Hello,

We sell farm equipment online to growers and small contractors. We'd like to add a folding four-rotor drone that sprays crops, at 20,000 a year.

It must lift 20 litres (20 kg) of spray and fly fully loaded for 0.11 hours, drawing no more than 6.5 kW in hover. It should spray at up to 14 litres a minute, with fine or coarse drops chosen in flight. The pilot needs to know how much liquid is left, and the drone must sense obstacles ahead and behind.

It uses our existing battery: 52.2 V, 15.5 Ah, 6.6 kg, 246 x 114 x 200 mm. An upright rib, 30 mm wide, on each side guides it in from above, and it plugs itself in.

Ready to fly but empty, it may weigh 36 kg, so that two people can lift it. Open, it must stay within 3.0 m each way and 900 mm high. Folded by hand, without tools, it must fit 1.2 x 0.9 x 0.9 m, because it goes out by pallet courier and then lives in a pickup. It works outdoors at 0 to 45 °C, in rain and farm chemicals, and gets washed down.

Returns hurt us. Nothing should swing loose in the carton, a brush against the crop shouldn't break the spraying gear, and owners should be able to change a damaged blade or arm with ordinary hand tools.

We need a factory cost of about $3,500 without the battery. Our builder is a metal casting and plastics moulding firm. It can't mould carbon-filled plastics, and final assembly is by hand.

Please send us a proposal.

Regards,
Product manager

# The design

**What the load asks of each rotor**

1. *Lift.* An empty weight of 32 kg plus 20 kg of spray is 52 kg, or 128 N a rotor. I design for 142 N, 11% more, for uneven loading, and take twice that, 284 N, at full power.

2. *Rotor size.* The pack holds 52.2 × 15.5 = 809 Wh. At 6.5 kW that lasts 7.5 minutes, against the 6.6 asked. Rotors of 1.0 m would fold smaller, but hover power rises as diameter falls: 6.5 × 1.27 = 8.3 kW, and 5.9 minutes. I choose 1,270 mm. The motors stand 1,326 mm apart fore and aft, and the rear ones about 110 mm higher.

3. *Motor.* The propellers turn at about 2,400 rpm at full power. Half that lift needs 1,700 rpm (178 rad/s), where a quarter of 6.5 kW is 9.1 N m before electrical losses, so the propeller takes less. The bought outer-rotor motor gives 9 N m continuously and 14.3 N m at peak, so I use no gearbox, though hover leaves little to spare. How near it comes to 284 N is to be tested: the torque there doubles, to as much as 18 N m, and if it passes 14.3 N m the motor or propeller must change. Vanes on top draw cooling air up from below. A plain mount would cover the air holes in the motor's foot, so all four go on through it, 9 mm wide. The lance leaves only about 30 of the 835 mm² opening in a rear guard, so each guard also has six slots in its lower sides, over 900 mm² together.

**Arms that pass each other when folded**

4. *Fold.* The fold pins are about 440 mm apart along each side, yet each arm is 635 mm long. Folded at one level, front and rear arms would collide. The front pins therefore lean 20° so that those arms drop, and the rear pins 5° so that those rise.

5. *Latch.* On a front arm, thrust presses the joint shut. On a rear arm it acts 11° off the fold axis and opens it: 142 N × sin 11° × 0.635 m = 17 N m, plus 9 N m of motor reaction. At 37.5 mm from the pin that needs 700 N, and 1.3 kN at full power. A plain thumbscrew could be left loose, so I use an over-centre lever with a setting screw and a spring catch. A sensor on each arm detects the shut lever.

6. *Tube.* Carbon tube, 40 × 2 mm, has a section modulus of 2,160 mm³. Where it leaves its root, 284 N × 0.545 m gives 72 MPa. The tubes are bought, since the builder casts and moulds.

7. *Folded arms.* A conical washer draws up each fold pin, and its friction is meant to keep the arm on its stop. Separate clamps would add parts.

**Blades without carbon**

8. Laid-up carbon blades would be stiffer, but 160,000 a year don't suit the cost aim or this builder. I mould them in PA6-GF30, 14 mm thick at the shank for stiffness. So thick a section would form voids in one shot, so each is moulded over a thinner spar. One bolt holds each blade, and PTFE washers give the fold its friction.

**Drops the pilot can choose**

9. Pressure nozzles tie drop size to flow. Two spinning discs separate them, as far as their motors' torque allows. At 7 l/min and 3,500 rpm a disc needs 0.117 kg/s × 366 rad/s × (0.039 m)² = 0.065 N m, and its motor gives 0.07. Fine mist is possible only at lower flow.

10. Each disc hangs under a rear motor on a rubber neck, so that the lance swings aside when the crop strikes it.

**A tank that is also weighed**

11. The tank hangs by two shoulders on 30 kg load cells, which tell the pilot what is left. Nothing else may carry it, so its front wall stands 13 mm behind the cross beam to leave room for bulging. A keel in the floor leads to the outlet. Two pumps with magnetic couplings sit low on its back and need no shaft seals.

**Frame, legs and dry boxes**

12. Four extruded beams, 30 × 36 mm, meet at die-cast corner brackets that also form the hinge forks. Milled brackets would save the dies, but 80,000 a year would carry the machining cost. Screws, not welds, let an owner replace a bracket.

13. Each skid is one bent tube, 26 × 1.5 mm, with a drain under each foot.

14. The boards sit in gasketed boxes: power and spray under the tail cover, avionics in the nose. Each speed controller has a sealed finned case under its arm. One radar looks ahead from the nose, and another hangs behind on the leg crossbar.

**How it is made**

- Brackets, arm roots, leg sockets, motor mounts, bases and caps: die-cast A380, with draft, and machined only where parts meet, apart from the air holes drilled in the mounts.
- Latch links and propeller hubs: forged 6061, for pull.
- Shafts and hinge pins: cold-headed 420 stainless, hardened and ground.
- Guards, lance shells, boxes and battery guides: moulded PA6-GF30, with walls of about 2 to 3 mm.
- Pump and atomizer mouldings: PP-GF30 against chemicals. Tank: blown HDPE. Tail and nose covers: ASA against sunlight.
- Beams: extruded, sawn and drilled.
- Bought: motor stators, windings and magnet rings, bearings, tubes, radars, cameras, antennas, valves, flowmeter, load cells and battery.

**Leads across the fold**

- Each arm carries a supply pair and a signal lead inside its tube, with 69 mm of slack for the fold. Rear arms add an 8 mm hose and the lance's lead.
- One rubber seal sits in the bracket behind the fold, the other in the tube's outer end.

**Assembly and service**

1. Bolt beams, brackets and gussets together; add skids, crossbar and rear radar.
2. Fit battery guides, load cells, power board and nose tray.
3. Fit outlet, pumps and flowmeter to the tank, test it for leaks and lower it in.
4. Build each motor and arm, hang the arm on its pin, fit the latch and draw in the leads, then connect and close the controller.
5. Fit lances and guards, connect the remaining leads and close the boxes and covers.
6. Fit propellers, then the battery.

For a new blade, the four hub screws release the propeller, and its pivot nuts can then be reached from below. An arm comes off at its pin, once its leads and latch are undone.

**Check against the brief**

- 20 litres: met for room; the tank holds about 24.8 litres to the brim. Lifting them waits on the motor tests.
- 0.11 h at 6.5 kW: to be tested. It needs 715 of 809 Wh, a thin reserve.
- 14 l/min: to be tested. The discs need 0.065 of their motors' 0.07 N m before any drag, and the pumps must feed them through 6 mm hose bores.
- Choice of drops: to be tested at lower flow. Missed at 14 l/min: they coarsen at full flow, where the disc motors have no torque left for fine mist. Is fine mist at lower flow enough for you, or should we price stronger disc motors, which would add weight and current?
- Liquid left, and obstacle sensing: provided; accuracy and range to be tested.
- Battery: met for its outer size; the guides leave 0.3 mm each side of its ribs. The ribs' depth and height and the plug are my assumptions: could you send the battery's drawing before we tool the guides and choose the socket?
- Empty mass, 36 kg: met at 32 kg, which is 25.4 kg plus the 6.6 kg battery.
- Open, 3.0 m and 900 mm: met at about 2.6 × 2.7 m, and 815 mm over the rear rotor discs.
- Folded, 1.2 × 0.9 × 0.9 m: met by layout, at about 1.0 × 0.81 × 0.78 m.
- Folding without tools: met by layout, with a thumb catch and lever on each arm; the hand force that closes a lever at 1.3 kN of pull is to be measured.
- Rain, washing, chemicals and 0 to 45 °C: to be tested.
- Carton and crop knocks: to be tested. Friction alone holds the folded arms, so foam blocks must hold each arm and propeller in the carton and the pickup. They aren't in the model yet.
- Repair with hand tools: met for blades. An arm's leads end inside sealed boxes, so changing one, and closing them tight again, is to be tested with owners.
- $3,500: not costed; quotes for parts and assembly must settle it before tooling. Die-cast corners, moulded blades and gearless motors serve it.

Weak spots: I estimate that a warm, wet blade is free of flutter only to about 3,150 rpm. The motor's unloaded speed is 59 × 52.2 = 3,080 rpm, and higher on a fresh charge, so the speed controllers must hold the propellers to 2,600 rpm, 17% below flutter, until that is tested; this limit has still to be added. The pumps stand only seconds of dry running, so the spray board must stop them when the flowmeter reads no flow, a cut-off that the design still lacks. Motor cooling is to be tested: a motor that burns out drops the drone, so before release the motors must be proved in full-load runs in air at 45 °C. The model doesn't have stronger disc motors: if you want them, their torque at fine-mist speed, weight and current have still to be worked out.

design.py (build123d, millimetres) builds the pieces and their assembly, and ends with product, the parts list, where each made piece names the folder of its shop programs. Its other words: bodies: what moves as one, the first standing still; joins: how the copies of a body hold; joints: a tree, each at 0 in the pose drawn; stops: copies that meet at the end of a range; order: each copy with the way it comes from, and how far; show: about six seconds of the product at work; limbs: a latch, tab or flap that bends as part of its piece; carries: the load of its use; yearly: how many are made in a year; spec: the ratings, loads, sizes and flows of such a product; drives: what moves each axis; tools: tool points with their payload; balances: it walks, flies, swims or balances; harnesses: wires and cables with their ends, holds and runs, cut to length; tolerances: datums, sizes and fits that matter, by piece. Part 1 of 5:

FILE: design.py
"""Folding four-rotor crop sprayer with a 20 litre tank. The tail is toward -y."""
import math
from collections import namedtuple
from functools import cache

from build123d import *


def tan(degrees):
    return math.tan(math.radians(degrees))


def polar(radius, degrees):
    return radius * math.cos(math.radians(degrees)), radius * math.sin(math.radians(degrees))


def ring_of(radius, count, start=0):
    return [polar(radius, start + 360 * k / count) for k in range(count)]


def four(x, y):
    return [(x, y), (-x, y), (-x, -y), (x, -y)]


def rect(x0, x1, y0, y1, radius=0):
    return [(x0, y0, radius), (x1, y0, radius), (x1, y1, radius), (x0, y1, radius)]


def both_sides(half):
    """The corners of a symmetric outline from its right half."""
    return [*half, *((-x, *rest) for x, *rest in reversed(half))]


# ---------------------------------------------------------------- main sizes
BOTH = (1, -1)
FRONT, REAR = 1, -1
DRAFT, SHUT_OFF = 1.5, 4  # of walls, and of notches, where a mould's halves shut on each other
ROOT_R, RIB_ROOT_R = 1.2, 0.8  # inside corners of mouldings, between walls and at ribs and bosses
PITCH = {3: 0.5, 4: 0.7, 5: 0.8, 6: 1, 8: 1.25, 10: 1.5}  # ISO 261 coarse threads
FINE_PITCH = {8: 1}
FOAM_T, FOAM_SET = 2, 1.36  # foam seals, free and squeezed
LEAD_D, SPRAY_LEAD_D, FEED_D = 4, 5, 11.8  # signal cables, those of the spray board, and an arm's sleeved supply pair
UP, DOWN, RIGHT, LEFT, FORE, AFT = (0, 0, 1), (0, 0, -1), (1, 0, 0), (-1, 0, 0), (0, 1, 0), (0, -1, 0)

FRAME_Y = -5  # the frame's middle
BEAM_W, BEAM_H, BEAM_Z = 30, 36, 543
BEAM_TOP, BEAM_BOTTOM = BEAM_Z + BEAM_H / 2, BEAM_Z - BEAM_H / 2
SIDE_BEAM_X, CROSS_BEAM_Y = 160, 185  # centre lines, from the frame's middle
CORNER_X, CORNER_Y = 180, 217  # where an arm's axis leaves its bracket
ARM_LIFT = 27  # that axis lies above the beams at the rear and below them in front
ARM_SWEEP, ARM_LENGTH = 41, 635  # from the cross axis; stop face to motor axis
ARM_RISE = {FRONT: 0, REAR: 1.6}
FORK_LENGTH = {FRONT: 50, REAR: 40}
HINGE_ROLL = {FRONT: -20, REAR: 5}  # front arms fold down, rear arms up
FOLD_ANGLE = {FRONT: 128, REAR: 133}
STOW_SPLAY = {FRONT: 0, REAR: 8}  # the folded blades point past the tank
MOTOR_LEAN = {FRONT: 5, REAR: 6}  # about the arm, for yaw
TUBE_D, TUBE_WALL, BOND_GAP = 40, 2, 0.3
ROTOR_RADIUS = 635

Arm = namedtuple("Arm", "name side end spin blade_bearing")  # spin 1 is counter-clockwise from above
ARMS = [Arm("front right", 1, FRONT, 1, 63), Arm("front left", -1, FRONT, -1, -23),
        Arm("rear left", -1, REAR, 1, -27), Arm("rear right", 1, REAR, -1, -28)]

# Motor and propeller: z from the arm tube's axis, x outward along the arm
MOTOR_FOOT_Z = 24
MOTOR_SCREWS = four(20, 33)  # M6
SHAFT_D, BEARING_D, BEARING_W, BEARING_SPLIT = 15, 32, 9, 20.4  # bearing 6002 with C3 play
BEARING_Z = (22, 61)  # the lower one stands out of the foot as its pilot
HUB_TOP = BEARING_Z[1] + BEARING_W
BEARING_SEAT, JOURNAL_D = BEARING_D - 0.04, SHAFT_D - 0.02  # the outer rings stay tight when hot; the shaft slides through the inner ones
PRELOAD_WASHER = (15.3, 20.3, 1.5)  # as fitted
BELL_HUB = HUB_TOP + PRELOAD_WASHER[2]
STATOR_D, STATOR_BORE, STATOR_Z, STATOR_H, STATOR_TEETH, MAGNETS = 100, 66, 43, 28, 36, 42
PHASE_LEAD_X, PHASE_LEAD_PITCH = 42, 6
STATOR_TOOTH = [(36, -1.9), (48, -1.9), (48.6, -3.4), (49.8, -3.4), (50, 0), (49.8, 3.4), (48.6, 3.4), (48, 1.9), (36, 1.9)]
BELL_D, BELL_BORE, BELL_Z, BELL_TOP, AIR_GAP = 109, 105.6, 39, 77, 0.5
BELL_SPIGOT = BELL_BORE - 0.06  # bonded into the magnet ring
CAP_DECK, CAP_TOP, CAP_SPIGOT_Z = 80, 86.5, 73.5
STOCK = 0.5  # on machined faces of castings
FOOT_D, FOOT_TOP = 94, 28
MOTOR_AIR, MOTOR_AIR_D = four(21.4, 12.4), 8.5  # cooling air comes up through mount and foot, between the mount's walls
FAN_D, FAN_RIM_Z, FAN_TOP, FAN_WALL = 128, 78, 86, 1.8
FAN_SCREWS = ring_of(36, 2, 90)
SHAFT_END, SHAFT_HEAD_D, SHAFT_HEAD_H, SHAFT_PRESS = 19, 20, 4, 0.04  # the head centres the propeller
CIRCLIP_GROOVE, CIRCLIP_SLOT = 14.3, 1.1  # DIN 471 15 x 1
HUB_SCREWS = four(7.5, 15)
HUB_DECK, BLADE_WASHER, BLADE_ROOT_H, BLADE_ROOT_D, CLAMP_T = 94, 1, 16, 37, 3
BLADE_Z = HUB_DECK + BLADE_WASHER + BLADE_ROOT_H / 2
CLAMP_Z = HUB_DECK + 2 * BLADE_WASHER + BLADE_ROOT_H
BLADE_PIVOT, BLADE_BOLT_D, BLADE_BOLT_THREAD = 32, 10, 10.5
BLADE_BUSH = (BLADE_BOLT_D + 0.2, 14, BLADE_ROOT_H)
HUB_PARTING, HUB_BLOCK = 90, 13  # half the width between the blade roots
HUB_WINDOW = (6, 12)  # width and depth, between the screws
CLAMP_OUTLINE = both_sides([(14, -23, 10), (48, -14, 12), (48, 14, 12), (14, 23, 10)])
# radius, leading edge, chord, pitch angle, thickness, rise
BLADE_ROWS = [(38, 16, 32, 0, 14, 0), (58, 17.5, 35, 2, 13.6, 0), (90, 22, 52, 10, 13, 1), (140, 28, 76, 15, 12, 4), (200, 30, 86, 14, 11, 7),
              (280, 28, 82, 12, 9.5, 10), (370, 24, 73, 10.5, 7.5, 14), (460, 19, 61, 9, 5.5, 19), (540, 13, 49, 8, 4, 25),
              (600, 4, 35, 7, 2.8, 31), (ROTOR_RADIUS, -10, 14, 6, 1.8, 35)]
BLADE_EDGE, BLADE_CAMBER, BLADE_SHANK = 0.9, 0.04, 200  # the oval shank has become an aerofoil at this radius
SPAR_EYE, SPAR_COVER, SPAR_SHARE, SPAR_END = (30, 5.8), 3.5, 0.38, 460  # its share of the blade's thickness
GATE_FLAT, SPAR_TAB = 0.4, (7, 2.5)  # the tab's width and depth

# Fold hinge: x along the arm from the stop faces, the pin on +y, the latch on top
PIN_Y, PIN_D, PIN_HEAD_D, EYE_R = 37.5, 10, 16, 12
HINGE_BUSH_D, HINGE_BUSH_LENGTH, HINGE_FLANGE = 13, 10, 1.5  # flanged sintered bush
KNUCKLE, FORK_OUT, FORK_PLAY = 19, 28, 0.3  # half heights
KNUCKLE_R = 5  # blends the knuckle's eye into the stop face
FORK_IN = KNUCKLE + HINGE_FLANGE
FLANK_FROM, FLANK_SLOPE = (4, EYE_R - 0.1), 27  # from the pin: the knuckle's flank, which stops the folded arm
PIN_WASHER = (6.4, 14, 1.7)  # DIN 6796 M6, as drawn up to 4 kN
SLEEVE_D, CABLE_BORE, ROOT_LENGTH, TUBE_START = 47, 36.5, 90, 10
ROOT_SCREW_X, ROOT_SCREW_SEAT = (30, 62), 26.5  # their tips pin the bonded tube
CABLE_SEAL_D, CABLE_SEAL_T, LOOM_D, LOOM_Z, HOSE_D, HOSE_Z = 37.6, 6, {FRONT: 12.8, REAR: 13.4}, {FRONT: 0, REAR: -4}, 8, 9.5
FORK_BORE_DRAFT, LOCK_LEAD_Y = 0.9, -12
FORK_BORE = {end: TUBE_D - 2 * TUBE_WALL + 2 * (FORK_LENGTH[end] - 1) * tan(FORK_BORE_DRAFT) for end in BOTH}  # as wide as the tube where the seal sits
LOCK_SENSOR_X, LOCK_SENSOR_D, LOCK_SENSOR_LENGTH, LOCK_SENSOR_OUT, LOCK_SENSOR_GAP = 62, 8, 10, 5, 0.8  # in the root, under the lever
LATCH_PIVOT, LINK_PIVOT, CATCH_X = (-15, 35), (-27, 36.8), 34  # (x, z): the link's pull passes above the pivot and keeps the lever shut
LATCH_PIN_D, LEVER_PIN_LENGTH, LATCH_OPEN, SAFETY_OPEN = 5, 16, 35, 8
LATCH_RIB, LATCH_TOP, LEVER_HALF, LEVER_FOOT = 3.2, 42.5, 8, 80
LINK_Z, LINK_T, LINK_H, LINK_HALF, LINK_END, LINK_NOSE, LINK_WINDOW = 35.8, 3.4, 12.4, 8.6, 7, 9.5, 6
LATCH_SCREW, LATCH_SETTING = 10, 1.5  # the screw's length, and how far its tip stands out toward the catch
CATCH_RIB, STRIKER_D, STRIKER_T, STRIKER_STEM = 4.6, 8, 2, (4, 5)  # a hard button takes the screw's tip
SAFETY_T, SAFETY_BEND, SAFETY_Y, SAFETY_H, SAFETY_FLARE, SAFETY_TAB = 0.5, 2, -12.6, 24.5, 40, 7  # the leaf that snaps over the shut lever
SAFETY_LEAF, SAFETY_FOOT, SAFETY_WINDOW, SAFETY_SCREW_X = (41, 52.5), (68.5, 6.2), (43.5, 50, 17.5, 21.6), 51
LEVER_BARB = (44.5, 49.5, 14.4)  # from, to, reach
BRACKET_SCREWS = [(-20, 0), (-20, 35), (-50, 32), (-72, 32)]  # from the corner, y toward the frame's middle
BRACKET_FLOOR, BRACKET_BOSS, BRACKET_WALL, BRACKET_RIB, BRACKET_H = 6, 12, 6.6, 4.6, 74
BRACKET_RIB_Y = -21  # behind the wall, beside the cables
# (along the arm, height[, radius]): from the wall's crest, rib and wing dip under the cables and run out to the last screw
BRACKET_CREST = (-9, BRACKET_H)
BRACKET_RIB_EDGE, BRACKET_WING_EDGE = [(-35, 22, 45), (-73, BRACKET_BOSS - 1)], [(-56, 20, 30), (-84, BRACKET_BOSS)]

# Motor mount, guard and speed controller: x from the motor's axis
TUBE_END, MOUNT_PARTING, MOUNT_BACK, MOUNT_NOSE = -32, -30, -64, 28
TUBE_LENGTH = ARM_LENGTH + TUBE_END - TUBE_START
GUARD_SCREWS, GUARD_SEAT = [(-48, 0), (6, 5)], 25  # (x, z), and y of their seats on the mount
GUARD_WALL, JOIN_SEAT = 2, 4.5
LANCE_X, LANCE_NECK_D = 10, 32
LANCE_EARS, LANCE_EAR_T = [(LANCE_X - 24, -55), (LANCE_X + 24, -49)], 2.5
GUARD_JOIN_SCREWS = [*LANCE_EARS, (72, -8)]
# z on the axis, its slope toward the nose, inner end, half width there, greatest half width, nose, half width there, draft;
# then, in walls, how far the room inside lies above and within
GUARD_ROWS = [(35, 0, -64, 22, 53, 55, 20, 0, 0.2, 1.3), (14, 0, -68, 31, 60, 87, 14, 0, -0.4, 1),
              (-40, 9, -68, 31, 59, 87, 14, 0, 0.5, 1), (-68, 0, -66, 29, 33, 36, 12, DRAFT, 1, 0.6)]
GUARD_BLEND = 0.06  # inside, a crease is rounded over this share of the way to the next rows
ESC_FROM, ESC_TO, ESC_HALF = -190, -46, 27  # its outer end lies in the guard
ESC_LID_Z, ESC_FLOOR, ESC_WALL, ESC_FIN = -28, -56, 2.2, 4
ESC_RIM = ESC_LID_Z - FOAM_SET
ESC_LID_T, ESC_LID_LIP, ESC_RING_X = 2.2, 0.8, -180
ESC_LID_SCREWS = [(x, y) for x in (-185.6, -122, -74) for y in (-23, 23)]
ESC_PANEL, ESC_PANEL_DEPTH, ESC_DIMPLE_X, ESC_DIMPLE_Z = (-122, -92, -48, -37), 0.7, -162, -43  # sunk in both sides
ESC_BOARD, ESC_BOARD_X, ESC_BOARD_Z = (136, 45), -118, ESC_FLOOR + 3
ESC_BOARD_SCREWS, ESC_BOARD_NOTCH = [(-63.5, 0), (63, -14), (63, 14)], (4.5, 19.1)
ESC_LEDGE = (-21, -11, 20)  # the board's edges are bonded to two ledges against shaking: from, to, inner side
ESC_ROW, ESC_LOW_X, ESC_HIGH_X = 12.6, 23, 48.6  # the transistors, from the board's middle
ESC_TERMINALS, ESC_TERMINAL_H = {"VBAT": -14.6, "GND": -14.6, **{f"PHASE_{p}": (ESC_LOW_X + ESC_HIGH_X) / 2 for p in "UVW"}}, 6  # x on the board
TERMINAL_HOLE, TERMINAL_LEGS = 1.5, [*four(1.27, 3.81), *four(3.81, 3.81)]  # on the 2.54 grid
ESC_PADS, ESC_PAD, ESC_PAD_T, ESC_PAD_SET = (ESC_LOW_X - 2, ESC_HIGH_X + 2), (-7.5, 7.5, -18, 18), 1, 0.8  # under them
ESC_NOTCH_HALF, ESC_SILL, ESC_GROMMET_X = 19.5, -49, ESC_TO - 2.8
# y, z and diameter of the lead in each hole of the grommet
ESC_LEADS = {"PHASE_U": (ESC_ROW, -43.5, 5.3), "PHASE_V": (0, -43.5, 5.3), "PHASE_W": (-ESC_ROW, -43.5, 5.3),
             "VBAT": (6.6, -36.5, 6.2), "GND": (-6.6, -36.5, 6.2), "bus": (14.5, -34.5, LEAD_D), "lock": (-14.5, -34.5, 2.5)}
TERMINAL_SPOTS = {net: (x, ESC_LEADS[net][0]) for net, x in ESC_TERMINALS.items()}
LAMP_Z, LAMP_PEGS = -50, (-12, 12)
BOARD_T = 1.6

# Lance: z from the arm tube's axis, x outward from the lance's own axis
LANCE_WALL, LANCE_TOP = 2, -105
LANCE_SPIGOT, LANCE_SPIGOT_END, LANCE_GROOVE, LANCE_GROOVES, LANCE_BORE = 24.6, -123, 21.6, (-108, -118), 16
# z, inner side, outer side, half thickness
LANCE_ROWS = [(LANCE_TOP, -15, 15, 15), (-140, -23, 25, 19), (-191, -27, 30, 20), (-209, -27, 15, 19), (-235, -23, 16, 18), (-243, -24, 23, 23), (-249, -24, 23, 23), (-253, -21.5, 21.5, 21.5),
              (-293, -20.5, 20.5, 20.5)]
CRADLE_ROOT_R = 0.6
LANCE_SCREWS = [(-13, -145), (-16, -193), (-13, -227)]
VALVE_X, VALVE_D, VALVE_TOP, VALVE_BOTTOM = 7, 28, -145, -185
SPINNER_D, SPINNER_TOP, SPINNER_FACE, SPINNER_SCREWS = 34, -248, -293.5, ring_of(10, 2, 90)
HOSE_BORE, HOSE_BARB, HOSE_GRIP = 9, 9.6, 7
FEED_X, FEED_HOSE_D, FEED_ARC, FEED_ARC_R, FEED_ARC_HALF = 27, 14, (-28, -239), 75, 34
DISC_D, DISC_SEAT, DISC_RIM, DISC_UNDER = 80, -310, -317, -321
SHROUD_SKIRT = (-308, -312)
GALLERY_BORE, FEED_PLATE_T, FEED_HOLE_D, FEED_HOLES = 28.4, 1.5, 2, ring_of(17.4, 12, 15)

# Frame and landing gear
BEAM_WALL, BEAM_WEB, BEAM_PORT = 1.6, 3, 3.3
SIDE_BEAM_ENDS = (-284, 228)
EDGE_BREAK = 0.3  # of the side beams' sawn ends
LEG_D, LEG_WALL, LEG_X, LEG_SPLAY, LEG_BEND = 26, 1.5, 174, 6.5, 60
HOOP_PATH = [(-243, 0), (-378, -400), (-280, -531.7), (-150, -466), (-20, -466), (150, -526), (228, -430), (125, 0)]  # y, and height in the hoop's plane
LEG_DRAIN_D, LEG_DRAIN_LEAN = 4.3, 20  # under each foot, just ahead of where it stands
LEG_STOP, LEG_PLAY, SOCKET_D, SOCKET_FLANGE = 9, 0.3, 33.5, {FRONT: 8, REAR: 5}
SOCKET_LENGTH, LEG_SCREWS, LEG_SCREW_SEAT = {FRONT: 75, REAR: 52}, (22, 42), 20.8
FRONT_SOCKET_SCREWS = [(-20, 58), (-20, 122)]  # from the corner
CROSSBAR_D, CROSSBAR_WALL, CROSSBAR_Z, CROSSBAR_HALF = 20, 1.5, 243, 189
TEE_WALL, TEE_LEG_SEAT, TEE_BAR_SEAT, TEE_BAR_SCREW = 3, 16.5, 13.5, 36
RADAR_D, RADAR_MOTOR_D, RADAR_MOTOR, RADAR_FLANGE, RADAR_LENGTH = 112, 68, 38, 47, 178
RADAR_X, RADAR_DROP, RADAR_LEAD, RADAR_EAR, RADAR_SCREWS = -120, 73, 19, 46, ring_of(24, 2, 90)
HANGER_T, HANGER_D, HANGER_W = 4, 27, 16

# Tank and pumps
TANK_WALL, TANK_PARTING, TANK_BACK, TANK_FRONT, TANK_RECESS, TANK_EDGE = 2.5, 56, -52, 152, -22, 24  # the front wall has room to bulge behind the cross beam
TANK_SHOULDER, TANK_TOP, NOOK_EDGE, NECK_BLEND = 588, 737, 8, 2
TANK_SUMP = [(14, 258, 28), (37, 287, 20), (122, 296, 30)]  # the floor drains into a keel at the outlet
TANK_SIDE = 136
TANK_OUTLINE = both_sides([*TANK_SUMP, (TANK_SIDE, 330, 50), (TANK_SIDE, TANK_SHOULDER, 7), (190, TANK_SHOULDER, 28), (190, TANK_TOP, 46)])
TANK_NOOK = both_sides([(220, 200, 10), (220, 332, 10), (68, 332, 25), (68, 560, 25)])  # room for the pumps and the flowmeter
NECK = Pos(-112, TANK_PARTING, 730) * Rot(0, -7, 0)
NECK_D, NECK_H, OUTLET_D = 107, 36, 34
CapThread = namedtuple("CapThread", "d depth lead drop skirt")  # four starts; the cap's lugs bear so far under its top
NECK_THREAD, OUTLET_THREAD, THREAD_FLANK = CapThread(NECK_D, 2.5, 24, 15, 22), CapThread(OUTLET_D, 1.6, 8, 8.5, 13), 22
SIEVE_T, SEAL_T, SEAL_SET, CAP_WALL = 1.5, 2, 1.65, 2.5
SIEVE_Z = NECK_H + FOAM_SET  # its flange lies between two seals
TANK_CAP_Z = SIEVE_Z + SIEVE_T + FOAM_SET
PUMP_Y, PUMP_Z, PUMP_X = -52, 285, 24  # the pump's inlet; its own z runs outward from there
PUMP_OUTLET, PUMP_FACE, PUMP_CUP_T, PUMP_END, PUMP_D = 34, 42, 3, 108, 45
PUMP_SCREWS, PUMP_EAR = ring_of(25.5, 4, 45), (31, 76)
SPINDLE_D, SPINDLE_FLAT, CAN_END = 5, 2, 63
TANK_BOSS_H, TANK_BOSS_FOOT, TANK_BOSS_SEAT, EAR_T = 9, 20, 0.35, 3
METER_Z, METER_EARS, METER_PORT = (398, 450), [(-36, 424), (36, 424)], 12
GAUGE_AT, ELBOW_Z, PUMP_HOSE_D, PUMP_HOSE_BEND = (0, 338), 324, 13, 30
TANK_BOSSES = [*((side * (PUMP_X + PUMP_EAR[1]), PUMP_Z + PUMP_EAR[0]) for side in BOTH), *METER_EARS, GAUGE_AT]
CELL_SCREWS, CELL_PAD, CELL_PEG, TANK_DIMPLE = (-32, -12), 50, 5.5, 7
CELL_HALF, KEEPER_Z, KEEPER_POCKET = 11, 573, (9, 6.5)  # a screw through each cell's free end reaches into a pocket of the tank and keeps it down

# Battery and tail
BATTERY_HALF, BATTERY_Y, BATTERY_DEPTH, BATTERY_Z = 123, -115, 114, (456, 656)
GUIDE_BOLTS, GUIDE_FLANGE, GUIDE_LEDGE = (-9, 9), 5, -15  # from the beam's middle
TAIL_WALL, TAIL_EDGE = 2.2, 6
TAIL_RIM = [(-284, 450), (-284, 618), (-270, 638), (-208, 644), (-208, 700)]  # (y, z)
# a point and the outward normal of each facet
TAIL_BODY = [((0, -335, 671), (0, -0.03, 1)), ((0, -368, 563), (0, -1, 0.29)), ((0, -368, 563), (0, -1, -0.2)), ((0, -358, 511), (0, -0.66, -0.75)),
             ((0, -325, 482), (0, -0.03, -1)), ((101, -368, 563), (1, -0.8, 0.2)), ((101, -368, 563), (1, -0.8, -0.18)), ((140, -320, 563), (1, -0.04, 0)),
             ((140, -320, 545), (1, -0.04, -0.42)), ((106, -335, 671), (0.5, -0.03, 1))]
TAIL_SHOULDER = [((0, -300, 655), (0, -0.03, 1)), ((0, -306, 628), (0, -1, 0.5)), ((0, -306, 627), (0, -0.04, -1)), ((138, -306, 628), (0.5, -1, 0.4)),
                 ((186, -270, 640), (1, -0.03, 0.1))]
TAIL_EAR = [((0, -300, 634), (0, -0.04, 1)), ((0, -301, 600), (0, -1, 0)), ((0, -300, 577), (0, -0.04, -1)), ((194, -290, 600), (1, -0.2, 0)),
            ((176, -301, 600), (0.5, -1, 0)), ((194, -290, 594), (1, -0.2, -1)), ((194, -290, 612), (1, -0.2, 0.7))]
TAIL_SILL = [((0, -315, 557), (0, -0.1, 1)), ((0, -315, 545), (0, -1, 0)), ((0, -315, 531), (0, -0.04, -1)), ((140, -315, 545), (0.45, -1, 0)), ((180, -295, 545), (1, -0.1, 0))]
TAIL_SCOOP = [((0, -349, 594), (0, 1, -0.38)), ((0, -349, 598), (0, 0.8, -1)), ((64, -349, 594), (1, 1.1, -0.42))]
TAIL_SEAM = [(-360, 515.8), (-358.1, 516), (-358.3, 517), (-360, 517.2)]  # (y, z)
TAIL_SCREWS, TRAY_BACK = [(side * x, z) for x, z in ((35, 500), (62, 524)) for side in BOTH], -322
RTK_X, RTK_Y = 163, -232
TRAY_FLOOR, TRAY_WALL, TRAY_BOLT_X, BOARD_BOSS = 489.5, 2, 89, 7
SHELF_T, STANDOFF_H, STANDOFF_HOLE = 2, 8, 4.2
# The hood above the shelf and the tray under it make one sealed box
BOX_HALF, BOX_EDGE, BOX_FLANGE, BOX_EAR_X, BOX_EAR_T, VENT_D = 76, 3, 3, 83, 2.5, 4
TRAY_FRONT, HOOD_FRONT, HOOD_BROW, HOOD_TOP, TAIL_VENT = -208.5, -176.5, -205.5, 618, (0, -228)
BOX_SCREWS, HOOD_STUDS = [(side * BOX_EAR_X, y) for y in (-263, -314) for side in BOTH], [(side * BOX_EAR_X, -180) for side in BOTH]
HOOD_PORT_Y, HOOD_FEEDS, HOOD_LEADS = -232, [(y, 575.6) for y in (13, -13)], [(y, 600) for y in (-15, -5, 5, 15)]  # y from the port's middle, z
TRAY_PORT_Y, TRAY_LEADS = -289, [(y, 553) for y in (-9, 0, 9)]
POWER_BOARD, POWER_BOARD_WAIST, POWER_BOARD_AT = (120, 134), (45, -12, 42), (0, -247, BEAM_TOP + STANDOFF_H)
POWER_BOARD_SCREWS, SOCKET_EAR_X, SOCKET_EAR_T, LINK_SLOT = [(-54, -61), (54, -61), (0, -20)], 39, 3, (10, -316, -302)
SPRAY_BOARD, SPRAY_BOARD_SCREWS, SPRAY_BOARD_AT = (140, 62), four(65, 26), (0, -278, TRAY_FLOOR + BOARD_BOSS)
SOCKET_Y, SOCKET_TOP, BLADE_CONTACTS = -191, 592, (-16, 16)
SOCKET_LEGS, SOCKET_SLOT = (0, -5.5, 5.5), (2.6, 13)

# Nose
NOSE_PLAN = both_sides([(70, 202, 28), (150, 320, 50), (132, 425, 50), (78, 490, 28)])
NOSE_FLOOR, NOSE_DECK, NOSE_HUMP, NOSE_WALL, NOSE_FLANGE = 400, 566, 606, 2.2, 5
NOSE_BOLTS, NOSE_EARS = (-45, 45), [(side * x, y) for x, y in ((128, 278), (111, 458)) for side in BOTH]
CABLE_BOARD, CABLE_BOARD_SCREWS, CABLE_BOARD_AT = (120, 70), four(55, 30), (0, 285, NOSE_FLOOR + BOARD_BOSS)
FLIGHT_BOARD, FLIGHT_BOARD_SCREWS, FLIGHT_BOARD_AT = (100, 64), four(45, 27), (0, 372, NOSE_FLOOR + BOARD_BOSS)
FRONT_RADAR_Y, CAMERA_Y, CAMERA_DROP, CAMERA_SCREWS = 400, 438, 34, (-18, 18)
VISION_HALF, VISION_TOP, VISION_BACK, VISION_SCREWS = 54, 549, 466, [(-40, 458), (40, 458)]
AERIAL_X, AERIAL_Y = 95, 330
NOSE_LIP, NOSE_PORTS, NOSE_PORT_D, NOSE_VENT = 2, (470, 488), 8, (0, 236)
FOOT_RING, FOOT_GROOVE = (15, 1.5), (15, 19.2, 1.15)  # seals the foot of the radar and of the camera round their leads
RADIO_AT, RADIO, RADIO_SCREWS = (80, 380, NOSE_FLOOR + BOARD_BOSS), (42, 50, 14), [(0, -30), (0, 30)]
IMU_AT, IMU, IMU_SCREWS = (-80, 380, NOSE_FLOOR + BOARD_BOSS), (40, 40, 22), [(0, -25), (0, 25)]


# Plugs, from pin 1; on the power and spray boards each pin-out has a series or pin count of its own
PACK_VOLTS, ARM_AMPS, PHASE_AMPS = 52.2, 29, 56  # one motor's supply, hovering with a full tank; its bridge at the rated torque
PHASES = ["PHASE_U", "PHASE_V", "PHASE_W"]
CAN_12V, VISION, FRONT_RADAR, REAR_RADAR = ([rail, "GND", "CANH", "CANL"] for rail in ("+12V", "+12V_LAMP", "VNOSE", "VRADAR"))
THROTTLES = [f"THROTTLE{k}" for k in range(1, 5)]  # a pulse line of its own to each speed controller, which follows it if the bus fails
ESC_BUS, LOCK = ["GND", "CANH", "CANL"], ["+12V", "GND", "LOCK"]
TRUNK, REAR_THROTTLES = ["VNOSE", "CANH", "GND", "CANL"], ["GND", THROTTLES[2], "GND", THROTTLES[3]]
SPRAY_LINK = ["VSPRAY", "VSPRAY", "VSPRAY", "CANH", "GND", "GND", "GND", "CANL"]
FLIGHT_LINK = [*CAN_12V, "+12V_LAMP", "GND", "+12V_RADIO", "GND", *THROTTLES]
RADIO_LINK, IMU_LINK = ["+12V_RADIO", "GND", "TX1", "RX1"], ["+12V", "GND", "TX2", "RX2"]


def pump_nets(hand):
    return [f"VPUMP_{hand}", "GND", f"PUMP_PWM_{hand}", f"PUMP_TACH_{hand}"]


def lance_nets(hand):
    return [f"VLANCE_{hand}", "GND", f"DISC_PWM_{hand}", f"DISC_TACH_{hand}", f"VALVE_{hand}"]


# ---------------------------------------------------------------- sketches and features
def corners_of(points):
    """For each (x, y[, radius]): its place, the ways to its two neighbours, and its radius."""
    spots = [Vector(p[0], p[1]) for p in points]
    return [(c, (spots[k - 1] - c).normalized(), (spots[(k + 1) % len(spots)] - c).normalized(), p[2] if len(p) > 2 else 0)
            for k, (c, p) in enumerate(zip(spots, points))]


def sketch(points, plane=Plane.XY):
    """A polygon with rounded corners."""
    rounds = []
    for c, back, on, radius in corners_of(points):
        half = math.acos(max(-1, back.dot(on))) / 2
        reach = radius / math.tan(half)
        middle = c + (back + on).normalized() * (radius / math.sin(half) - radius) if radius else None
        rounds.append((c + back * reach, middle, c + on * reach))
    edges = []
    for k, (start, middle, end) in enumerate(rounds):
        edges.append(Edge.make_line(rounds[k - 1][2], start))
        if middle is not None:
            edges.append(Edge.make_three_point_arc(start, middle, end))
    return plane.location * Face(Wire(edges))


def inset(points, amount):
    """The same polygon with every side moved inward."""
    turn = math.copysign(1, sum(a[0] * b[1] - a[1] * b[0] for a, b in zip(points, [*points[1:], points[0]])))
    moved = []
    for c, back, on, radius in corners_of(points):
        sine = on.cross(back).Z * turn
        spot = c + (back + on) * (amount / sine)
        moved.append((spot.X, spot.Y, radius and max(radius - math.copysign(1, sine) * amount, 0.3)))
    return moved


def drafted(points, z0, z1, draft=DRAFT, plane=Plane.XY, mode=Mode.ADD, lean=(0, 0)):
    """Extrudes an outline from z0, narrowing toward z1; lean: how far it wanders in x and y for each mm."""
    far = [(x + lean[0] * (z1 - z0), y + lean[1] * (z1 - z0), r) for x, y, r in inset(points, abs(z1 - z0) * tan(draft))]
    return loft([sketch(points, plane.offset(z0)), sketch(far, plane.offset(z1))], ruled=True, mode=mode)


def prism(points, z0, z1, plane=Plane.XY, mode=Mode.ADD):
    return extrude(sketch(points, plane.offset(z0)), z1 - z0, dir=plane.z_dir, mode=mode)


def boss(d, z0, z1, spots=((0, 0),), draft=DRAFT, plane=Plane.XY, mode=Mode.ADD):
    """Round bosses, d across at z0 and narrowing toward z1."""
    profile = [(0, z0), (d / 2, z0), (d / 2 - abs(z1 - z0) * tan(draft), z1), (0, z1)]
    one = Solid.revolve(sketch(profile, Plane.XZ), 360, Axis.Z)
    add([plane.location * Pos(x, y) * one for x, y in spots], mode=mode)


def rod(d, z0, z1, spots=((0, 0),), plane=Plane.XY):
    boss(d, z0, z1, spots, 0, plane)


def core(d, z0, z1, spots=((0, 0),), draft=0, plane=Plane.XY):
    """Round holes, d across at z0."""
    boss(d, z0, z1, spots, draft, plane, Mode.SUBTRACT)


def turned(profile, mode=Mode.ADD):
    """Revolves (radius, z[, corner radius]) about Z."""
    return revolve(sketch(profile, Plane.XZ), Axis.Z, mode=mode)


Drilled = namedtuple("Drilled", "at along d depth kind", defaults=["plain"])  # kind: plain, tap, fine tap or ream
TAPS = {"tap": PITCH, "fine tap": FINE_PITCH}


def drill(holes):
    """Machined holes; a tapped one is drilled three pitches deeper than its thread."""
    tools = []
    for at, along, d, depth, kind in holes:
        profile = [(0, 0), (d / 2, 0), (d / 2, depth)]
        if kind in TAPS:
            pitch = TAPS[kind][d]
            profile += [((d - pitch) / 2, depth), ((d - pitch) / 2, depth + 3 * pitch)]
        radius, end = profile[-1]
        profile.append((0, end + radius / tan(59)))
        tools.append(seat(at, along) * Solid.revolve(sketch(profile, Plane.XZ), 360, Axis.Z))
    add(tools, mode=Mode.SUBTRACT)


def faceted(facets, radius, wall=0):
    """A convex body with rounded edges, symmetric in x, from (point, outward normal) of its facets; with wall, the room inside it."""
    body = Solid.make_box(2000, 2000, 2000, Plane((-1000, -1000, -1000)))
    for (x, y, z), (nx, ny, nz) in facets:
        for side in BOTH if nx else (1,):
            body = body.split(Plane((side * x, y, z), z_dir=(side * nx, ny, nz)).offset(-radius), Keep.BOTTOM)
    return body.solid().offset_3d([], radius - wall, kind=Kind.ARC)


def blend(shapes, radius, mode=Mode.ADD):
    """Adds or subtracts shapes, and rounds the edges along which they meet the part."""
    add(shapes, mode=mode)
    fillet(edges(Select.NEW), radius)


def mirrored(part, plane):
    with BuildPart() as other:
        add(part.mirror(plane))
    return other.part


def seat(at, out):
    """The place of a screw or pin whose head looks along out."""
    return Plane(at, z_dir=out).location


def point(place, *at):
    return tuple((place * Pos(*at)).position)


def way(place, direction):
    return tuple(Vector(point(place, *direction)) - place.position)


def placed(place, holes):
    return [h._replace(at=point(place, *h.at), along=way(place, h.along)) for h in holes]


# ---------------------------------------------------------------- standard parts
CAP_HEAD = {3: (5.5, 2.5), 4: (7, 3), 5: (8.5, 4), 6: (10, 5)}  # ISO 4762: head, key
LOCK_NUT = {4: (7, 3.2, 5), 5: (8, 4.7, 6.2), 8: (13, 6.8, 9.2)}  # across flats, hexagon, overall
TAPPING_D, TAPPING_PILOT, TAPPING_CLEAR = 2.9, 2.3, 3.3


def pilots(z0, z1, spots, plane=Plane.XY):
    """Moulded holes for tapping screws, from their mouth at z0."""
    core(TAPPING_PILOT + 0.1, z0, z1, spots, 0.7, plane)


def cap_screw(d, length):
    head, key = CAP_HEAD[d]
    with BuildPart() as screw:
        turned([(0, -length), (0.38 * d, -length), (d / 2, 0.12 * d - length), (d / 2, 0), (head / 2, 0), (head / 2, 0.9 * d), (0.45 * head, d), (0, d)])
        prism(ring_of(key / math.sqrt(3), 6), 0.45 * d, d, mode=Mode.SUBTRACT)
    return screw.part


def hex_screw(d, length, flats, head):
    with BuildPart() as screw:
        turned([(0, -length), (0.38 * d, -length), (d / 2, 0.12 * d - length), (d / 2, 0), (0, 0)])
        prism(ring_of(flats / math.sqrt(3), 6), 0, head)
    return screw.part


def set_screw(d, length):
    with BuildPart() as screw:
        turned([(0, -length), (0.4 * d, -length), (d / 2, 0.1 * d - length), (d / 2, 0), (0, 0)])
        prism(ring_of(d / 2 / math.sqrt(3), 6), -0.39 * length, 0, mode=Mode.SUBTRACT)
    return screw.part


def tapping_screw(length):
    with BuildPart() as screw:
        turned([(0, -length), (0.3, -length), (TAPPING_D / 2, 2.3 - length), (TAPPING_D / 2, 0), (2.75, 0), (2.75, 1.4), (1.8, 2.4), (0, 2.4)])
        prism(rect(-1.4, 1.4, -0.35, 0.35), 1.1, 2.4, mode=Mode.SUBTRACT)
        prism(rect(-0.35, 0.35, -1.4, 1.4), 1.1, 2.4, mode=Mode.SUBTRACT)
    return screw.part


def nut(d, flats, hexagon, overall=0):
    with BuildPart() as body:
        prism(ring_of(flats / math.sqrt(3), 6), 0, hexagon)
        if overall:
            boss(0.94 * flats, hexagon, overall, draft=15)
        core(d, 0, overall or hexagon)
    return body.part


def washer(bore, d, thickness):
    with BuildPart() as ring:
        turned(rect(bore / 2, d / 2, 0, thickness))
    return ring.part


def spring_pin(d, length):
    with BuildPart() as pin:
        turned([(0.3 * d, 0), (0.4 * d, 0), (d / 2, 0.9), (d / 2, length - 0.9), (0.4 * d, length), (0.3 * d, length)])
        prism(rect(0, d, -0.3, 0.3), 0, length, mode=Mode.SUBTRACT)
    return pin.part


def e_clip(groove, d, thickness):
    """Its mouth looks along +x."""
    with BuildPart() as clip:
        add(washer(groove, d, thickness))
        prism([(0, -0.35 * groove), (1.5 * groove, -0.55 * groove), (1.5 * groove, 0.55 * groove), (0, 0.35 * groove)], 0, thickness, mode=Mode.SUBTRACT)
    return clip.part


def o_ring(bore, cord):
    with BuildPart() as ring:
        Torus((bore + cord) / 2, cord / 2)
    return ring.part


# ---------------------------------------------------------------- motor and propeller
MOTOR_BASE_HOLES = [Drilled((x, y, MOTOR_FOOT_Z), UP, 6, 14, "tap") for x, y in MOTOR_SCREWS]
BELL_CAP_HOLES = [*(Drilled((x, y, CAP_TOP), DOWN, 5, 12, "tap") for x, y in HUB_SCREWS),
                  *(Drilled((x, y, FAN_TOP - FAN_WALL), DOWN, 3, 9, "tap") for x, y in FAN_SCREWS)]


def motor_base_casting():
    """A foot with the bearing tube, the stator's seat and six ribs between them."""
    top = STATOR_Z + STATOR_H
    with BuildPart() as base:
        boss(FOOT_D + 2 * STOCK, FOOT_TOP, MOTOR_FOOT_Z - STOCK, draft=2)
        turned([(29.6, FOOT_TOP), (34.8, FOOT_TOP), (34.4, STATOR_Z + STOCK), (34, STATOR_Z + STOCK), (33.4, top), (30.6, top)])
        boss(39.5, FOOT_TOP, HUB_TOP, draft=1.2)
        for angle in range(0, 360, 60):
            drafted(rect(17, 32, -1.8, 1.8), FOOT_TOP, 62, plane=Plane.XY.rotated((0, 0, angle)))
        boss(11.5, FOOT_TOP, 35, MOTOR_SCREWS, draft=3)
        core(4.4, 35, FOOT_TOP + 0.2, MOTOR_SCREWS, draft=3)
        for mouth, shoulder in ((MOTOR_FOOT_Z - STOCK, BEARING_Z[0] + BEARING_W - STOCK), (HUB_TOP, BEARING_Z[1] + STOCK)):
            core(BEARING_D - 0.7, mouth, shoulder, draft=1.5)
        core(29.8, BEARING_Z[0] + BEARING_W - STOCK, BEARING_Z[1] + STOCK, draft=1)
        core(MOTOR_AIR_D, MOTOR_FOOT_Z - STOCK, FOOT_TOP, MOTOR_AIR, draft=4)
        drafted(rect(36, 54, -11, 11, 2), MOTOR_FOOT_Z - STOCK, FOOT_TOP, draft=3, mode=Mode.SUBTRACT)  # phase leads
    return base.part


def make_motor_base():
    """Each bearing is pressed in from its own end, onto a shoulder."""
    bore = BEARING_SEAT / 2
    with BuildPart() as base:
        add(motor_base_casting())
        turned([(0, 20), (50, 20), (50, 30), (FOOT_D / 2, 30), (FOOT_D / 2, MOTOR_FOOT_Z), (bore + 0.5, MOTOR_FOOT_Z),
                (bore, MOTOR_FOOT_Z + 0.5), (bore, BEARING_Z[0] + BEARING_W), (0, BEARING_Z[0] + BEARING_W)], Mode.SUBTRACT)
        turned([(0, BEARING_Z[1]), (bore, BEARING_Z[1]), (bore, HUB_TOP - 0.5), (bore + 0.5, HUB_TOP), (0, HUB_TOP)], Mode.SUBTRACT)
        top = STATOR_Z + STATOR_H
        turned([(STATOR_BORE / 2, STATOR_Z, 0.4), (36, STATOR_Z), (36, top), (STATOR_BORE / 2 - 0.5, top), (STATOR_BORE / 2, top - 0.5)], Mode.SUBTRACT)
        drill(MOTOR_BASE_HOLES)
    return base.part


@cache
def make_stator_core():
    teeth = [point(Rot(0, 0, 360 * k / STATOR_TEETH), x, y, 0)[:2] for k in range(STATOR_TEETH) for x, y in STATOR_TOOTH]
    with BuildPart() as stack:
        prism(teeth, STATOR_Z, STATOR_Z + STATOR_H)
        core(STATOR_BORE + 0.05, STATOR_Z, STATOR_Z + STATOR_H)
        core(STATOR_BORE + 1, STATOR_Z, STATOR_Z + 1, draft=45)
    return stack.part


def make_stator_winding():
    """A coil round each tooth, the ring of links under them, and the potted tail from which the three leads leave."""
    coil = sketch(rect(-3.1, 3.1, STATOR_Z - 3.5, STATOR_Z + STATOR_H + 3.5, 2.4), Plane.YZ.offset(37))
    tooth = sketch(rect(-1.9, 1.9, STATOR_Z, STATOR_Z + STATOR_H), Plane.YZ.offset(37))
    turns = Solid.extrude(Face(coil.outer_wire(), [tooth.outer_wire()]), (10.5, 0, 0))
    with BuildPart() as winding:
        turned(rect(38, 45, STATOR_Z - 6, STATOR_Z - 2.8))
        prism(rect(PHASE_LEAD_X - 3, PHASE_LEAD_X + 3, -1.5 * PHASE_LEAD_PITCH, 1.5 * PHASE_LEAD_PITCH, 2.5), MOTOR_FOOT_Z + 2, STATOR_Z - 5)
        with PolarLocations(0, STATOR_TEETH):
            add(turns)
    return winding.part


def make_magnet_ring():
    face = STATOR_D / 2 + AIR_GAP
    with BuildPart() as ring:
        turned(rect(BELL_BORE / 2, BELL_D / 2, BELL_Z, BELL_TOP))
        with Locations((0, 0, STATOR_Z)), PolarLocations(face, MAGNETS):
            Box(2.8, 6.4, STATOR_H, align=(Align.MIN, Align.CENTER, Align.MIN))
    return ring.part


def bell_cap_casting():
    with BuildPart() as cap:
        boss(BELL_D + 2 * STOCK, CAP_DECK, BELL_TOP - STOCK, draft=2)
        turned([(49.8, BELL_TOP - STOCK), (53.5, BELL_TOP - STOCK), (53.3, CAP_SPIGOT_Z), (50.1, CAP_SPIGOT_Z)])
        boss(21.4, BELL_TOP, BELL_HUB - STOCK, draft=4)
        boss(24, CAP_DECK, CAP_TOP + STOCK, draft=3)
        boss(11, CAP_DECK, CAP_TOP + STOCK, HUB_SCREWS, draft=3)
        boss(7.5, CAP_DECK, FAN_TOP - FAN_WALL, FAN_SCREWS, draft=3)
        core(3.8, CAP_TOP + STOCK, CAP_DECK, HUB_SCREWS, draft=3)
        core(SHAFT_D - 0.7, CAP_TOP + STOCK, BELL_HUB - STOCK, draft=1.5)
        core(24, CAP_DECK, BELL_TOP - STOCK, ring_of(36, 6), draft=4)  # cooling air
    return cap.part


def make_bell_cap():
    spigot = BELL_SPIGOT / 2
    with BuildPart() as cap:
        add(bell_cap_casting())
        turned([(spigot - 0.5, CAP_SPIGOT_Z), (57, CAP_SPIGOT_Z), (57, CAP_DECK), (BELL_D / 2, CAP_DECK), (BELL_D / 2, BELL_TOP),
                (spigot, BELL_TOP), (spigot, CAP_SPIGOT_Z + 0.5)], Mode.SUBTRACT)
        turned([(0, 68), (13, 68), (13, BELL_HUB), (SHAFT_D / 2, BELL_HUB), (SHAFT_D / 2, CAP_TOP - 0.6), (SHAFT_D / 2 + 0.6, CAP_TOP),
                (25, CAP_TOP), (25, 89), (0, 89)], Mode.SUBTRACT)
        drill(BELL_CAP_HOLES)
    return cap.part


def make_motor_shaft():
    radius, tight, head = JOURNAL_D / 2, (SHAFT_D + SHAFT_PRESS) / 2, SHAFT_HEAD_D / 2 - 0.03
    with BuildPart() as shaft:
        turned([(0, SHAFT_END), (radius - 0.5, SHAFT_END), (radius, SHAFT_END + 0.5), (radius, BELL_HUB + 1), (tight, BELL_HUB + 1), (tight, CAP_TOP),
                (head, CAP_TOP), (head, CAP_TOP + SHAFT_HEAD_H - 0.6), (head - 0.6, CAP_TOP + SHAFT_HEAD_H), (0, CAP_TOP + SHAFT_HEAD_H)])
        turned(rect(CIRCLIP_GROOVE / 2, radius + 1, BEARING_Z[0] - CIRCLIP_SLOT, BEARING_Z[0]), Mode.SUBTRACT)
    return shaft.part


def make_shaft_circlip():
    with BuildPart() as clip:
        rod(17.8, 0, 1, [(0, 0.4)])
        prism(rect(-5, 5, -10.5, -4, 1), 0, 1)
        core(CIRCLIP_GROOVE, 0, 1)
        prism(rect(-1.65, 1.65, -12, 0), 0, 1, mode=Mode.SUBTRACT)
        core(1.7, 0, 1, [(3.35, -8.4), (-3.35, -8.4)])
    return clip.part


def make_cooling_cover():
    """Turns with the bell; its vanes draw air up through the windings and out under the rim."""
    rim, under = FAN_D / 2, FAN_TOP - FAN_WALL
    with BuildPart() as cover:
        turned([(24, FAN_TOP), (rim - 8, FAN_TOP), (rim - 0.3, FAN_TOP - 2, 2), (rim, FAN_RIM_Z), (rim - FAN_WALL, FAN_RIM_Z),
                (rim - FAN_WALL - 0.3, under - 1.5, 0.6), (rim - 8.3, under), (24.1, under)])
        for angle in range(15, 360, 30):
            drafted(rect(42, 54, -0.65, 0.65), under, CAP_DECK + 0.3, plane=Plane.XY.rotated((0, 0, angle)))
        core(3.4, under, FAN_TOP, FAN_SCREWS)
        prism(rect(-BLADE_PIVOT - 8.6, BLADE_PIVOT + 8.6, -8.6, 8.6, 8.4), under, FAN_TOP, mode=Mode.SUBTRACT)  # for the blades' nuts
    return cover.part


def propeller_hub_forging():
    with BuildPart() as hub:
        drafted(CLAMP_OUTLINE, HUB_PARTING, CAP_TOP - 1, draft=3)
        drafted(CLAMP_OUTLINE, HUB_PARTING, HUB_DECK + 1, draft=3)
        drafted(rect(-HUB_BLOCK - 2, HUB_BLOCK + 2, -22, 22, 4), HUB_DECK + 1, CLAMP_Z + 1, draft=3)
    return hub.part


def make_propeller_hub():
    with BuildPart() as hub:
        add(propeller_hub_forging())
        prism(both_sides([(60, CAP_TOP), (60, HUB_DECK), (HUB_BLOCK, HUB_DECK), (HUB_BLOCK, CLAMP_Z)]), -30, 30, Plane.XZ, Mode.INTERSECT)
        core(SHAFT_HEAD_D, CAP_TOP, CLAMP_Z)
        prism(rect(-HUB_WINDOW[0] / 2, HUB_WINDOW[0] / 2, -30, 30), CLAMP_Z - HUB_WINDOW[1], CLAMP_Z, mode=Mode.SUBTRACT)
        core(5.5, CAP_TOP, CLAMP_Z, HUB_SCREWS)
        core(BLADE_BOLT_D + 0.2, CAP_TOP, HUB_DECK, ring_of(BLADE_PIVOT, 2))
    return hub.part


def make_blade_clamp():
    with BuildPart() as clamp:
        prism(CLAMP_OUTLINE, 0, CLAMP_T)
        core(5.5, 0, CLAMP_T, HUB_SCREWS)
        core(BLADE_BOLT_D + 0.2, 0, CLAMP_T, [(0, 0), *ring_of(BLADE_PIVOT, 2)])
    return clamp.part


BLADE_BOLT_GRIP = CLAMP_Z + CLAMP_T - CAP_TOP
BLADE_BOLT_SHOULDER = BLADE_BOLT_GRIP - 2.2  # bears in clamp and hub, and ends short of the nut, which sets the washers' friction
BLADE_BOLT_HEAD = [(8.5, 0), (8.5, 3), (6.5, 5), (0, 5)]
BLADE_BOLT_KEY, BLADE_BOLT_SOCKET = 6, 1.5


def make_blade_bolt():
    tip = -BLADE_BOLT_GRIP - BLADE_BOLT_THREAD
    shoulder, neck = -BLADE_BOLT_SHOULDER, (8 - 0.65 * PITCH[8]) / 2
    with BuildPart() as bolt:
        turned([(0, tip), (4, tip), (4, shoulder - PITCH[8]), (neck, shoulder - PITCH[8]), (neck, shoulder), (BLADE_BOLT_D / 2, shoulder), (BLADE_BOLT_D / 2, 0), *BLADE_BOLT_HEAD])
        prism(ring_of(BLADE_BOLT_KEY / math.sqrt(3), 6), BLADE_BOLT_SOCKET, 6, mode=Mode.SUBTRACT)
    return bolt.part


def aerofoil(row, face):
    """Points from leading to trailing edge on the back (face 1), the camber line (0) or the underside (-1)."""
    radius, lead, chord, pitch, thickness, rise = row
    spots, oval = [], min(max((BLADE_SHANK - radius) / (BLADE_SHANK - BLADE_ROWS[0][0]), 0), 1) ** 2
    for u in (0, 0.03, 0.1, 0.22, 0.4, 0.6, 0.8, 1):
        half = BLADE_EDGE / 2 + (thickness - BLADE_EDGE) * math.sqrt(u * (1 - u)) * (oval + (1 - oval) * 1.54 * (1 - u))
        y = lead - u * chord
        spots.append(Vector(radius - BLADE_PIVOT, y, rise + y * tan(pitch) + BLADE_CAMBER * max(chord - BLADE_ROWS[0][2], 0) * (4 * u * (1 - u) - 0.6) + face * half))
    return spots


def chordwise(spots):
    return Edge.make_spline(spots, parameters=[0, 0.06, 0.14, 0.26, 0.43, 0.62, 0.81, 1])

def blade_stations(steps=2):
    """The rows, with more between them on smooth curves."""
    radii = [row[0] for row in BLADE_ROWS]
    curves = [Edge.make_spline([(row[0], row[k]) for row in BLADE_ROWS], [(1, 0), (1, (BLADE_ROWS[-1][k] - BLADE_ROWS[-2][k]) / 25)], parameters=radii, scale=False)
              for k in range(1, 6)]
    stations = [a + (b - a) * k / steps for a, b in zip(radii, radii[1:]) for k in range(steps)] + radii[-1:]
    return [(r, *(curve.geom_adaptor().Value(r).Y() for curve in curves)) for r in stations]


def spar_stations():
    return [(r, lead - SPAR_COVER, chord * (0.8 - 0.32 * r / SPAR_END), pitch, SPAR_SHARE * thickness, rise)
            for r, lead, chord, pitch, thickness, rise in blade_stations() if r <= SPAR_END]


def blade_form(rows, eye_d, eye_h):
    """About the blade's pivot."""
    sections, radius, half = [], eye_d / 2, eye_h / 2
    for row in rows:
        back, under = aerofoil(row, 1), aerofoil(row, -1)
        sections.append(Face(Wire([chordwise(back), Edge.make_line(back[-1], under[-1]), chordwise(under), Edge.make_line(under[0], back[0])])))
    with BuildPart() as form:
        loft(sections)
        turned([(0, -half), (0.25 - radius, -half), (-radius, 0), (0.25 - radius, half), (0, half)])
        core(BLADE_BUSH[1], -eye_h, eye_h)
    return form.part


BLADE_GATE_X = GATE_FLAT - BLADE_ROOT_D / 2


def blade_outside():
    """With a flat on the eye for the gates."""
    radius, half = BLADE_ROOT_D / 2, BLADE_ROOT_H / 2
    form, edge = blade_form(blade_stations(), BLADE_ROOT_D, BLADE_ROOT_H), BLADE_GATE_X + half * tan(0.7)
    with BuildPart() as blade:
        add(form)
        prism([(BLADE_GATE_X, 0), (edge, half), (-radius - 1, half), (-radius - 1, -half), (edge, -half)], -8, 8, Plane.XZ, Mode.SUBTRACT)
    return blade.part


@cache
def make_spar_ccw():
    """The first shot, round the steel bush. A tab carries its gate out to the blade's flat, so that no vestige lies between the shots."""
    form, (width, depth) = blade_form(spar_stations(), *SPAR_EYE), SPAR_TAB
    with BuildPart() as spar:
        add(form)
        drafted(rect(BLADE_GATE_X, 2 - SPAR_EYE[0] / 2, -width / 2, width / 2), 0, -depth, draft=0.7)
    return spar.part


def make_spar_cw():
    return mirrored(make_spar_ccw(), Plane.XZ)


@cache
def make_blade_ccw():
    """Thick toward the root against flutter, and shot over its spar so that it is solid without voids."""
    form, spar = blade_outside(), make_spar_ccw()
    with BuildPart() as blade:
        add(form)
        add(spar, mode=Mode.SUBTRACT)
    return blade.part


def make_blade_cw():
    return mirrored(make_blade_ccw(), Plane.XZ)


# ---------------------------------------------------------------- hinge and latch
def corner_place(side, end):
    """A bracket's origin: on top of the beams at the rear, turned over under them in front."""
    at = Pos(side * CORNER_X, FRAME_Y + end * CORNER_Y, BEAM_Z - end * BEAM_H / 2)
    return at * Rot(180, 0, 0) if end == FRONT else at


def arm_place(side, end):
    bearing = 90 - side * (90 - end * ARM_SWEEP)
    return Pos(point(corner_place(side, end), 0, 0, ARM_LIFT)) * Rot(0, 0, bearing) * Rot(0, -ARM_RISE[end], 0) * Pos(FORK_LENGTH[end], 0, 0)


def hand(side, end):
    """1 where the fold's pin lies on the arm's +y."""
    return -side * end


def hinge_place(side, end):
    return arm_place(side, end) * Rot(hand(side, end) * HINGE_ROLL[end], 0, 0)


def motor_place(side, end):
    return arm_place(side, end) * Pos(ARM_LENGTH, 0, 0) * Rot(-hand(side, end) * MOTOR_LEAN[end], 0, 0)


def hinge_in_bracket(side, end):
    return corner_place(side, end).inverse() * hinge_place(side, end)


def bracket_holes(side, end):
    flip, (px, pz), (qx, qz) = hand(side, end), LATCH_PIVOT, LINK_PIVOT
    at_hinge = [Drilled((0, flip * PIN_Y, FORK_OUT), DOWN, PIN_D, 2 * FORK_OUT + 2, "ream"), Drilled((0, flip * PIN_Y, FORK_OUT), DOWN, PIN_HEAD_D, 12, "ream"),
                Drilled((px, -6 * flip, pz), (0, flip, 0), LATCH_PIN_D, 13),
                Drilled((qx + 0.3, -6 * flip, qz - 3.6), (0, flip, 0), 13.5, 12)]  # the link's pin swings in here
    return [*placed(hinge_in_bracket(side, end), at_hinge), *(Drilled((side * x, y, 0), UP, 5, BRACKET_BOSS + 2, "tap") for x, y in BRACKET_SCREWS)]


BRACKET_FACE = Plane.XZ.rotated((0, 0, -ARM_SWEEP))  # x along the arm, y up
BRACKET_HEEL = [(-70, 45), (-70 - 15 * tan(ARM_SWEEP), 30)]  # square to the arm, for the gate
BRACKET_WAIST = (8, BRACKET_HEEL[0][1], 20)  # clears the front leg's socket
FORK_WEB = [(15, 16), (19, FORK_IN + 0.5), (27, FORK_IN + 0.5), (27, FORK_IN + 4.5), (14, 22.8), (10, 20)]  # from the sleeve to each cheek


def fold_stop(end, out):
    """Where the folded knuckle's flank lies, so far outside the pin."""
    reach = FLANK_FROM[0] * polar(1, FLANK_SLOPE)[1] + FLANK_FROM[1] * polar(1, FLANK_SLOPE)[0]
    cos, sin = polar(1, FOLD_ANGLE[end] - FLANK_SLOPE)
    return (out * cos - reach) / sin, PIN_Y + out


@cache
def bracket_casting(end):
    """The right-hand bracket: a floor on the beams, a wall across the arm with two wings, and the fork."""
    wall = [(*point(Rot(0, 0, -ARM_SWEEP), x, y, 0)[:2], r) for x, y, r in ((0, -41, 7), (0, 62, 2), (-19, 62, 9))]
    floor = [*((x, y, 3) for x, y in BRACKET_HEEL), (-66, -25, 4), *wall, BRACKET_WAIST]
    room = inset([(-120, BRACKET_WAIST[1]), (-120, -17), wall[0], (*wall[1][:2], 8.5), wall[2], BRACKET_WAIST], BRACKET_WALL)
    hinge, flip, back = hinge_in_bracket(1, end), hand(1, end), -FORK_LENGTH[end] - 2.5
    stop_face = Plane(hinge * Plane.YZ.location)
    tie = [(back, PIN_Y + 7.4), fold_stop(end, 8), fold_stop(end, EYE_R - 0.6), (back, PIN_Y + EYE_R)]
    lean = polar(-tan(ARM_RISE[end]), -ARM_SWEEP)  # the die opens square to the arm
    with BuildPart() as fork:
        boss(SLEEVE_D, 0, back, draft=-0.7, plane=Plane.YZ)
        for face in BOTH:
            with BuildPart():
                prism([(back, flip * (CHEEK_FROM + 1)), (0, flip * (CHEEK_FROM + 2)), (0, flip * (PIN_Y - EYE_R)), (EYE_R, flip * (PIN_Y - EYE_R + 0.3), EYE_R - 0.5),
                       (EYE_R, flip * (PIN_Y + EYE_R - 0.3), EYE_R - 0.5), (back, flip * (PIN_Y + EYE_R + 0.6))], -40, 40)
                prism([(back, face * (FORK_IN - 0.9)), (EYE_R, face * (FORK_IN - 0.25)), (EYE_R, face * (FORK_OUT + 0.25)), (back, face * (FORK_OUT + 0.9))],
                      -50, 50, Plane.XZ, Mode.INTERSECT)
            drafted([(flip * y, face * z) for y, z in FORK_WEB], 0, back, -0.7, Plane.YZ)
        prism([(x, flip * y) for x, y in tie], -FORK_IN, FORK_IN)  # closes the fork to a box, and stops the folded arm
        drafted(rect(-LATCH_RIB - 0.5, LATCH_RIB + 0.5, 22, LATCH_TOP - 0.6, 1), back, LATCH_PIVOT[0] + 6.5, draft=1, plane=Plane.YZ)
    with BuildPart() as bracket:
        drafted(floor, 0, BRACKET_H, 1, lean=lean)
        drafted(room, BRACKET_FLOOR, BRACKET_H, -1.2, mode=Mode.SUBTRACT, lean=lean)
        with BuildPart():
            rib = rect(BRACKET_RIB_EDGE[-1][0], -3, BRACKET_RIB_Y - BRACKET_RIB / 2, BRACKET_RIB_Y + BRACKET_RIB / 2)
            drafted([point(Rot(0, 0, -ARM_SWEEP), x, y, 0)[:2] for x, y, _ in rib], BRACKET_FLOOR, BRACKET_H, 0.6, lean=lean)
            prism([BRACKET_CREST, *BRACKET_RIB_EDGE, (-120, BRACKET_H)], -90, 90, BRACKET_FACE, Mode.SUBTRACT)
        prism([BRACKET_CREST, *BRACKET_WING_EDGE, (-120, BRACKET_H)], -90, 90, BRACKET_FACE, Mode.SUBTRACT)
        boss(11, BRACKET_FLOOR, BRACKET_BOSS, BRACKET_SCREWS, draft=4)
        core(3.9, BRACKET_BOSS, 3, BRACKET_SCREWS, draft=4)
        add(hinge * fork.part)
        prism([(0, 0), (2, -30), (-20, -30), (-20, 0)], -60, 60, BRACKET_FACE, Mode.SUBTRACT)
        core(FORK_BORE[end], 0, back - BRACKET_WALL, draft=FORK_BORE_DRAFT, plane=stop_face)
        core(CABLE_BORE + 5, 0, -5, draft=35, plane=stop_face)  # eases the cables round the fold
    return bracket.part


FORK_SLOT, FORK_CORNER = 13, 3.2  # the cheeks are milled this far behind the pin
CHEEK_FROM = PIN_Y - EYE_R - FORK_CORNER
FORK_CUTS = [(-FORK_IN, FORK_IN + FORK_PLAY), (FORK_OUT, FORK_OUT + 8), (-FORK_OUT - 8, -FORK_OUT)]
KNUCKLE_CUTS = [(KNUCKLE, KNUCKLE + 8), (-KNUCKLE - 8, -KNUCKLE)]


def cheek_cut(flip, z0, z1):
    return rect(flip * CHEEK_FROM, flip * 60, z0, z1, FORK_CORNER)


@cache
def hinge_bracket(end):
    flip = hand(1, end)
    with BuildPart() as bracket:
        add(bracket_casting(end))
        for z0, z1 in FORK_CUTS:
            prism(cheek_cut(flip, z0, z1), -FORK_SLOT, FORK_SLOT, Plane(hinge_in_bracket(1, end) * Plane.YZ.location), Mode.SUBTRACT)
        drill(bracket_holes(1, end))
    return bracket.part


def make_front_bracket_right():
    return hinge_bracket(FRONT)


def make_front_bracket_left():
    return mirrored(hinge_bracket(FRONT), Plane.YZ)


def make_rear_bracket_right():
    return hinge_bracket(REAR)
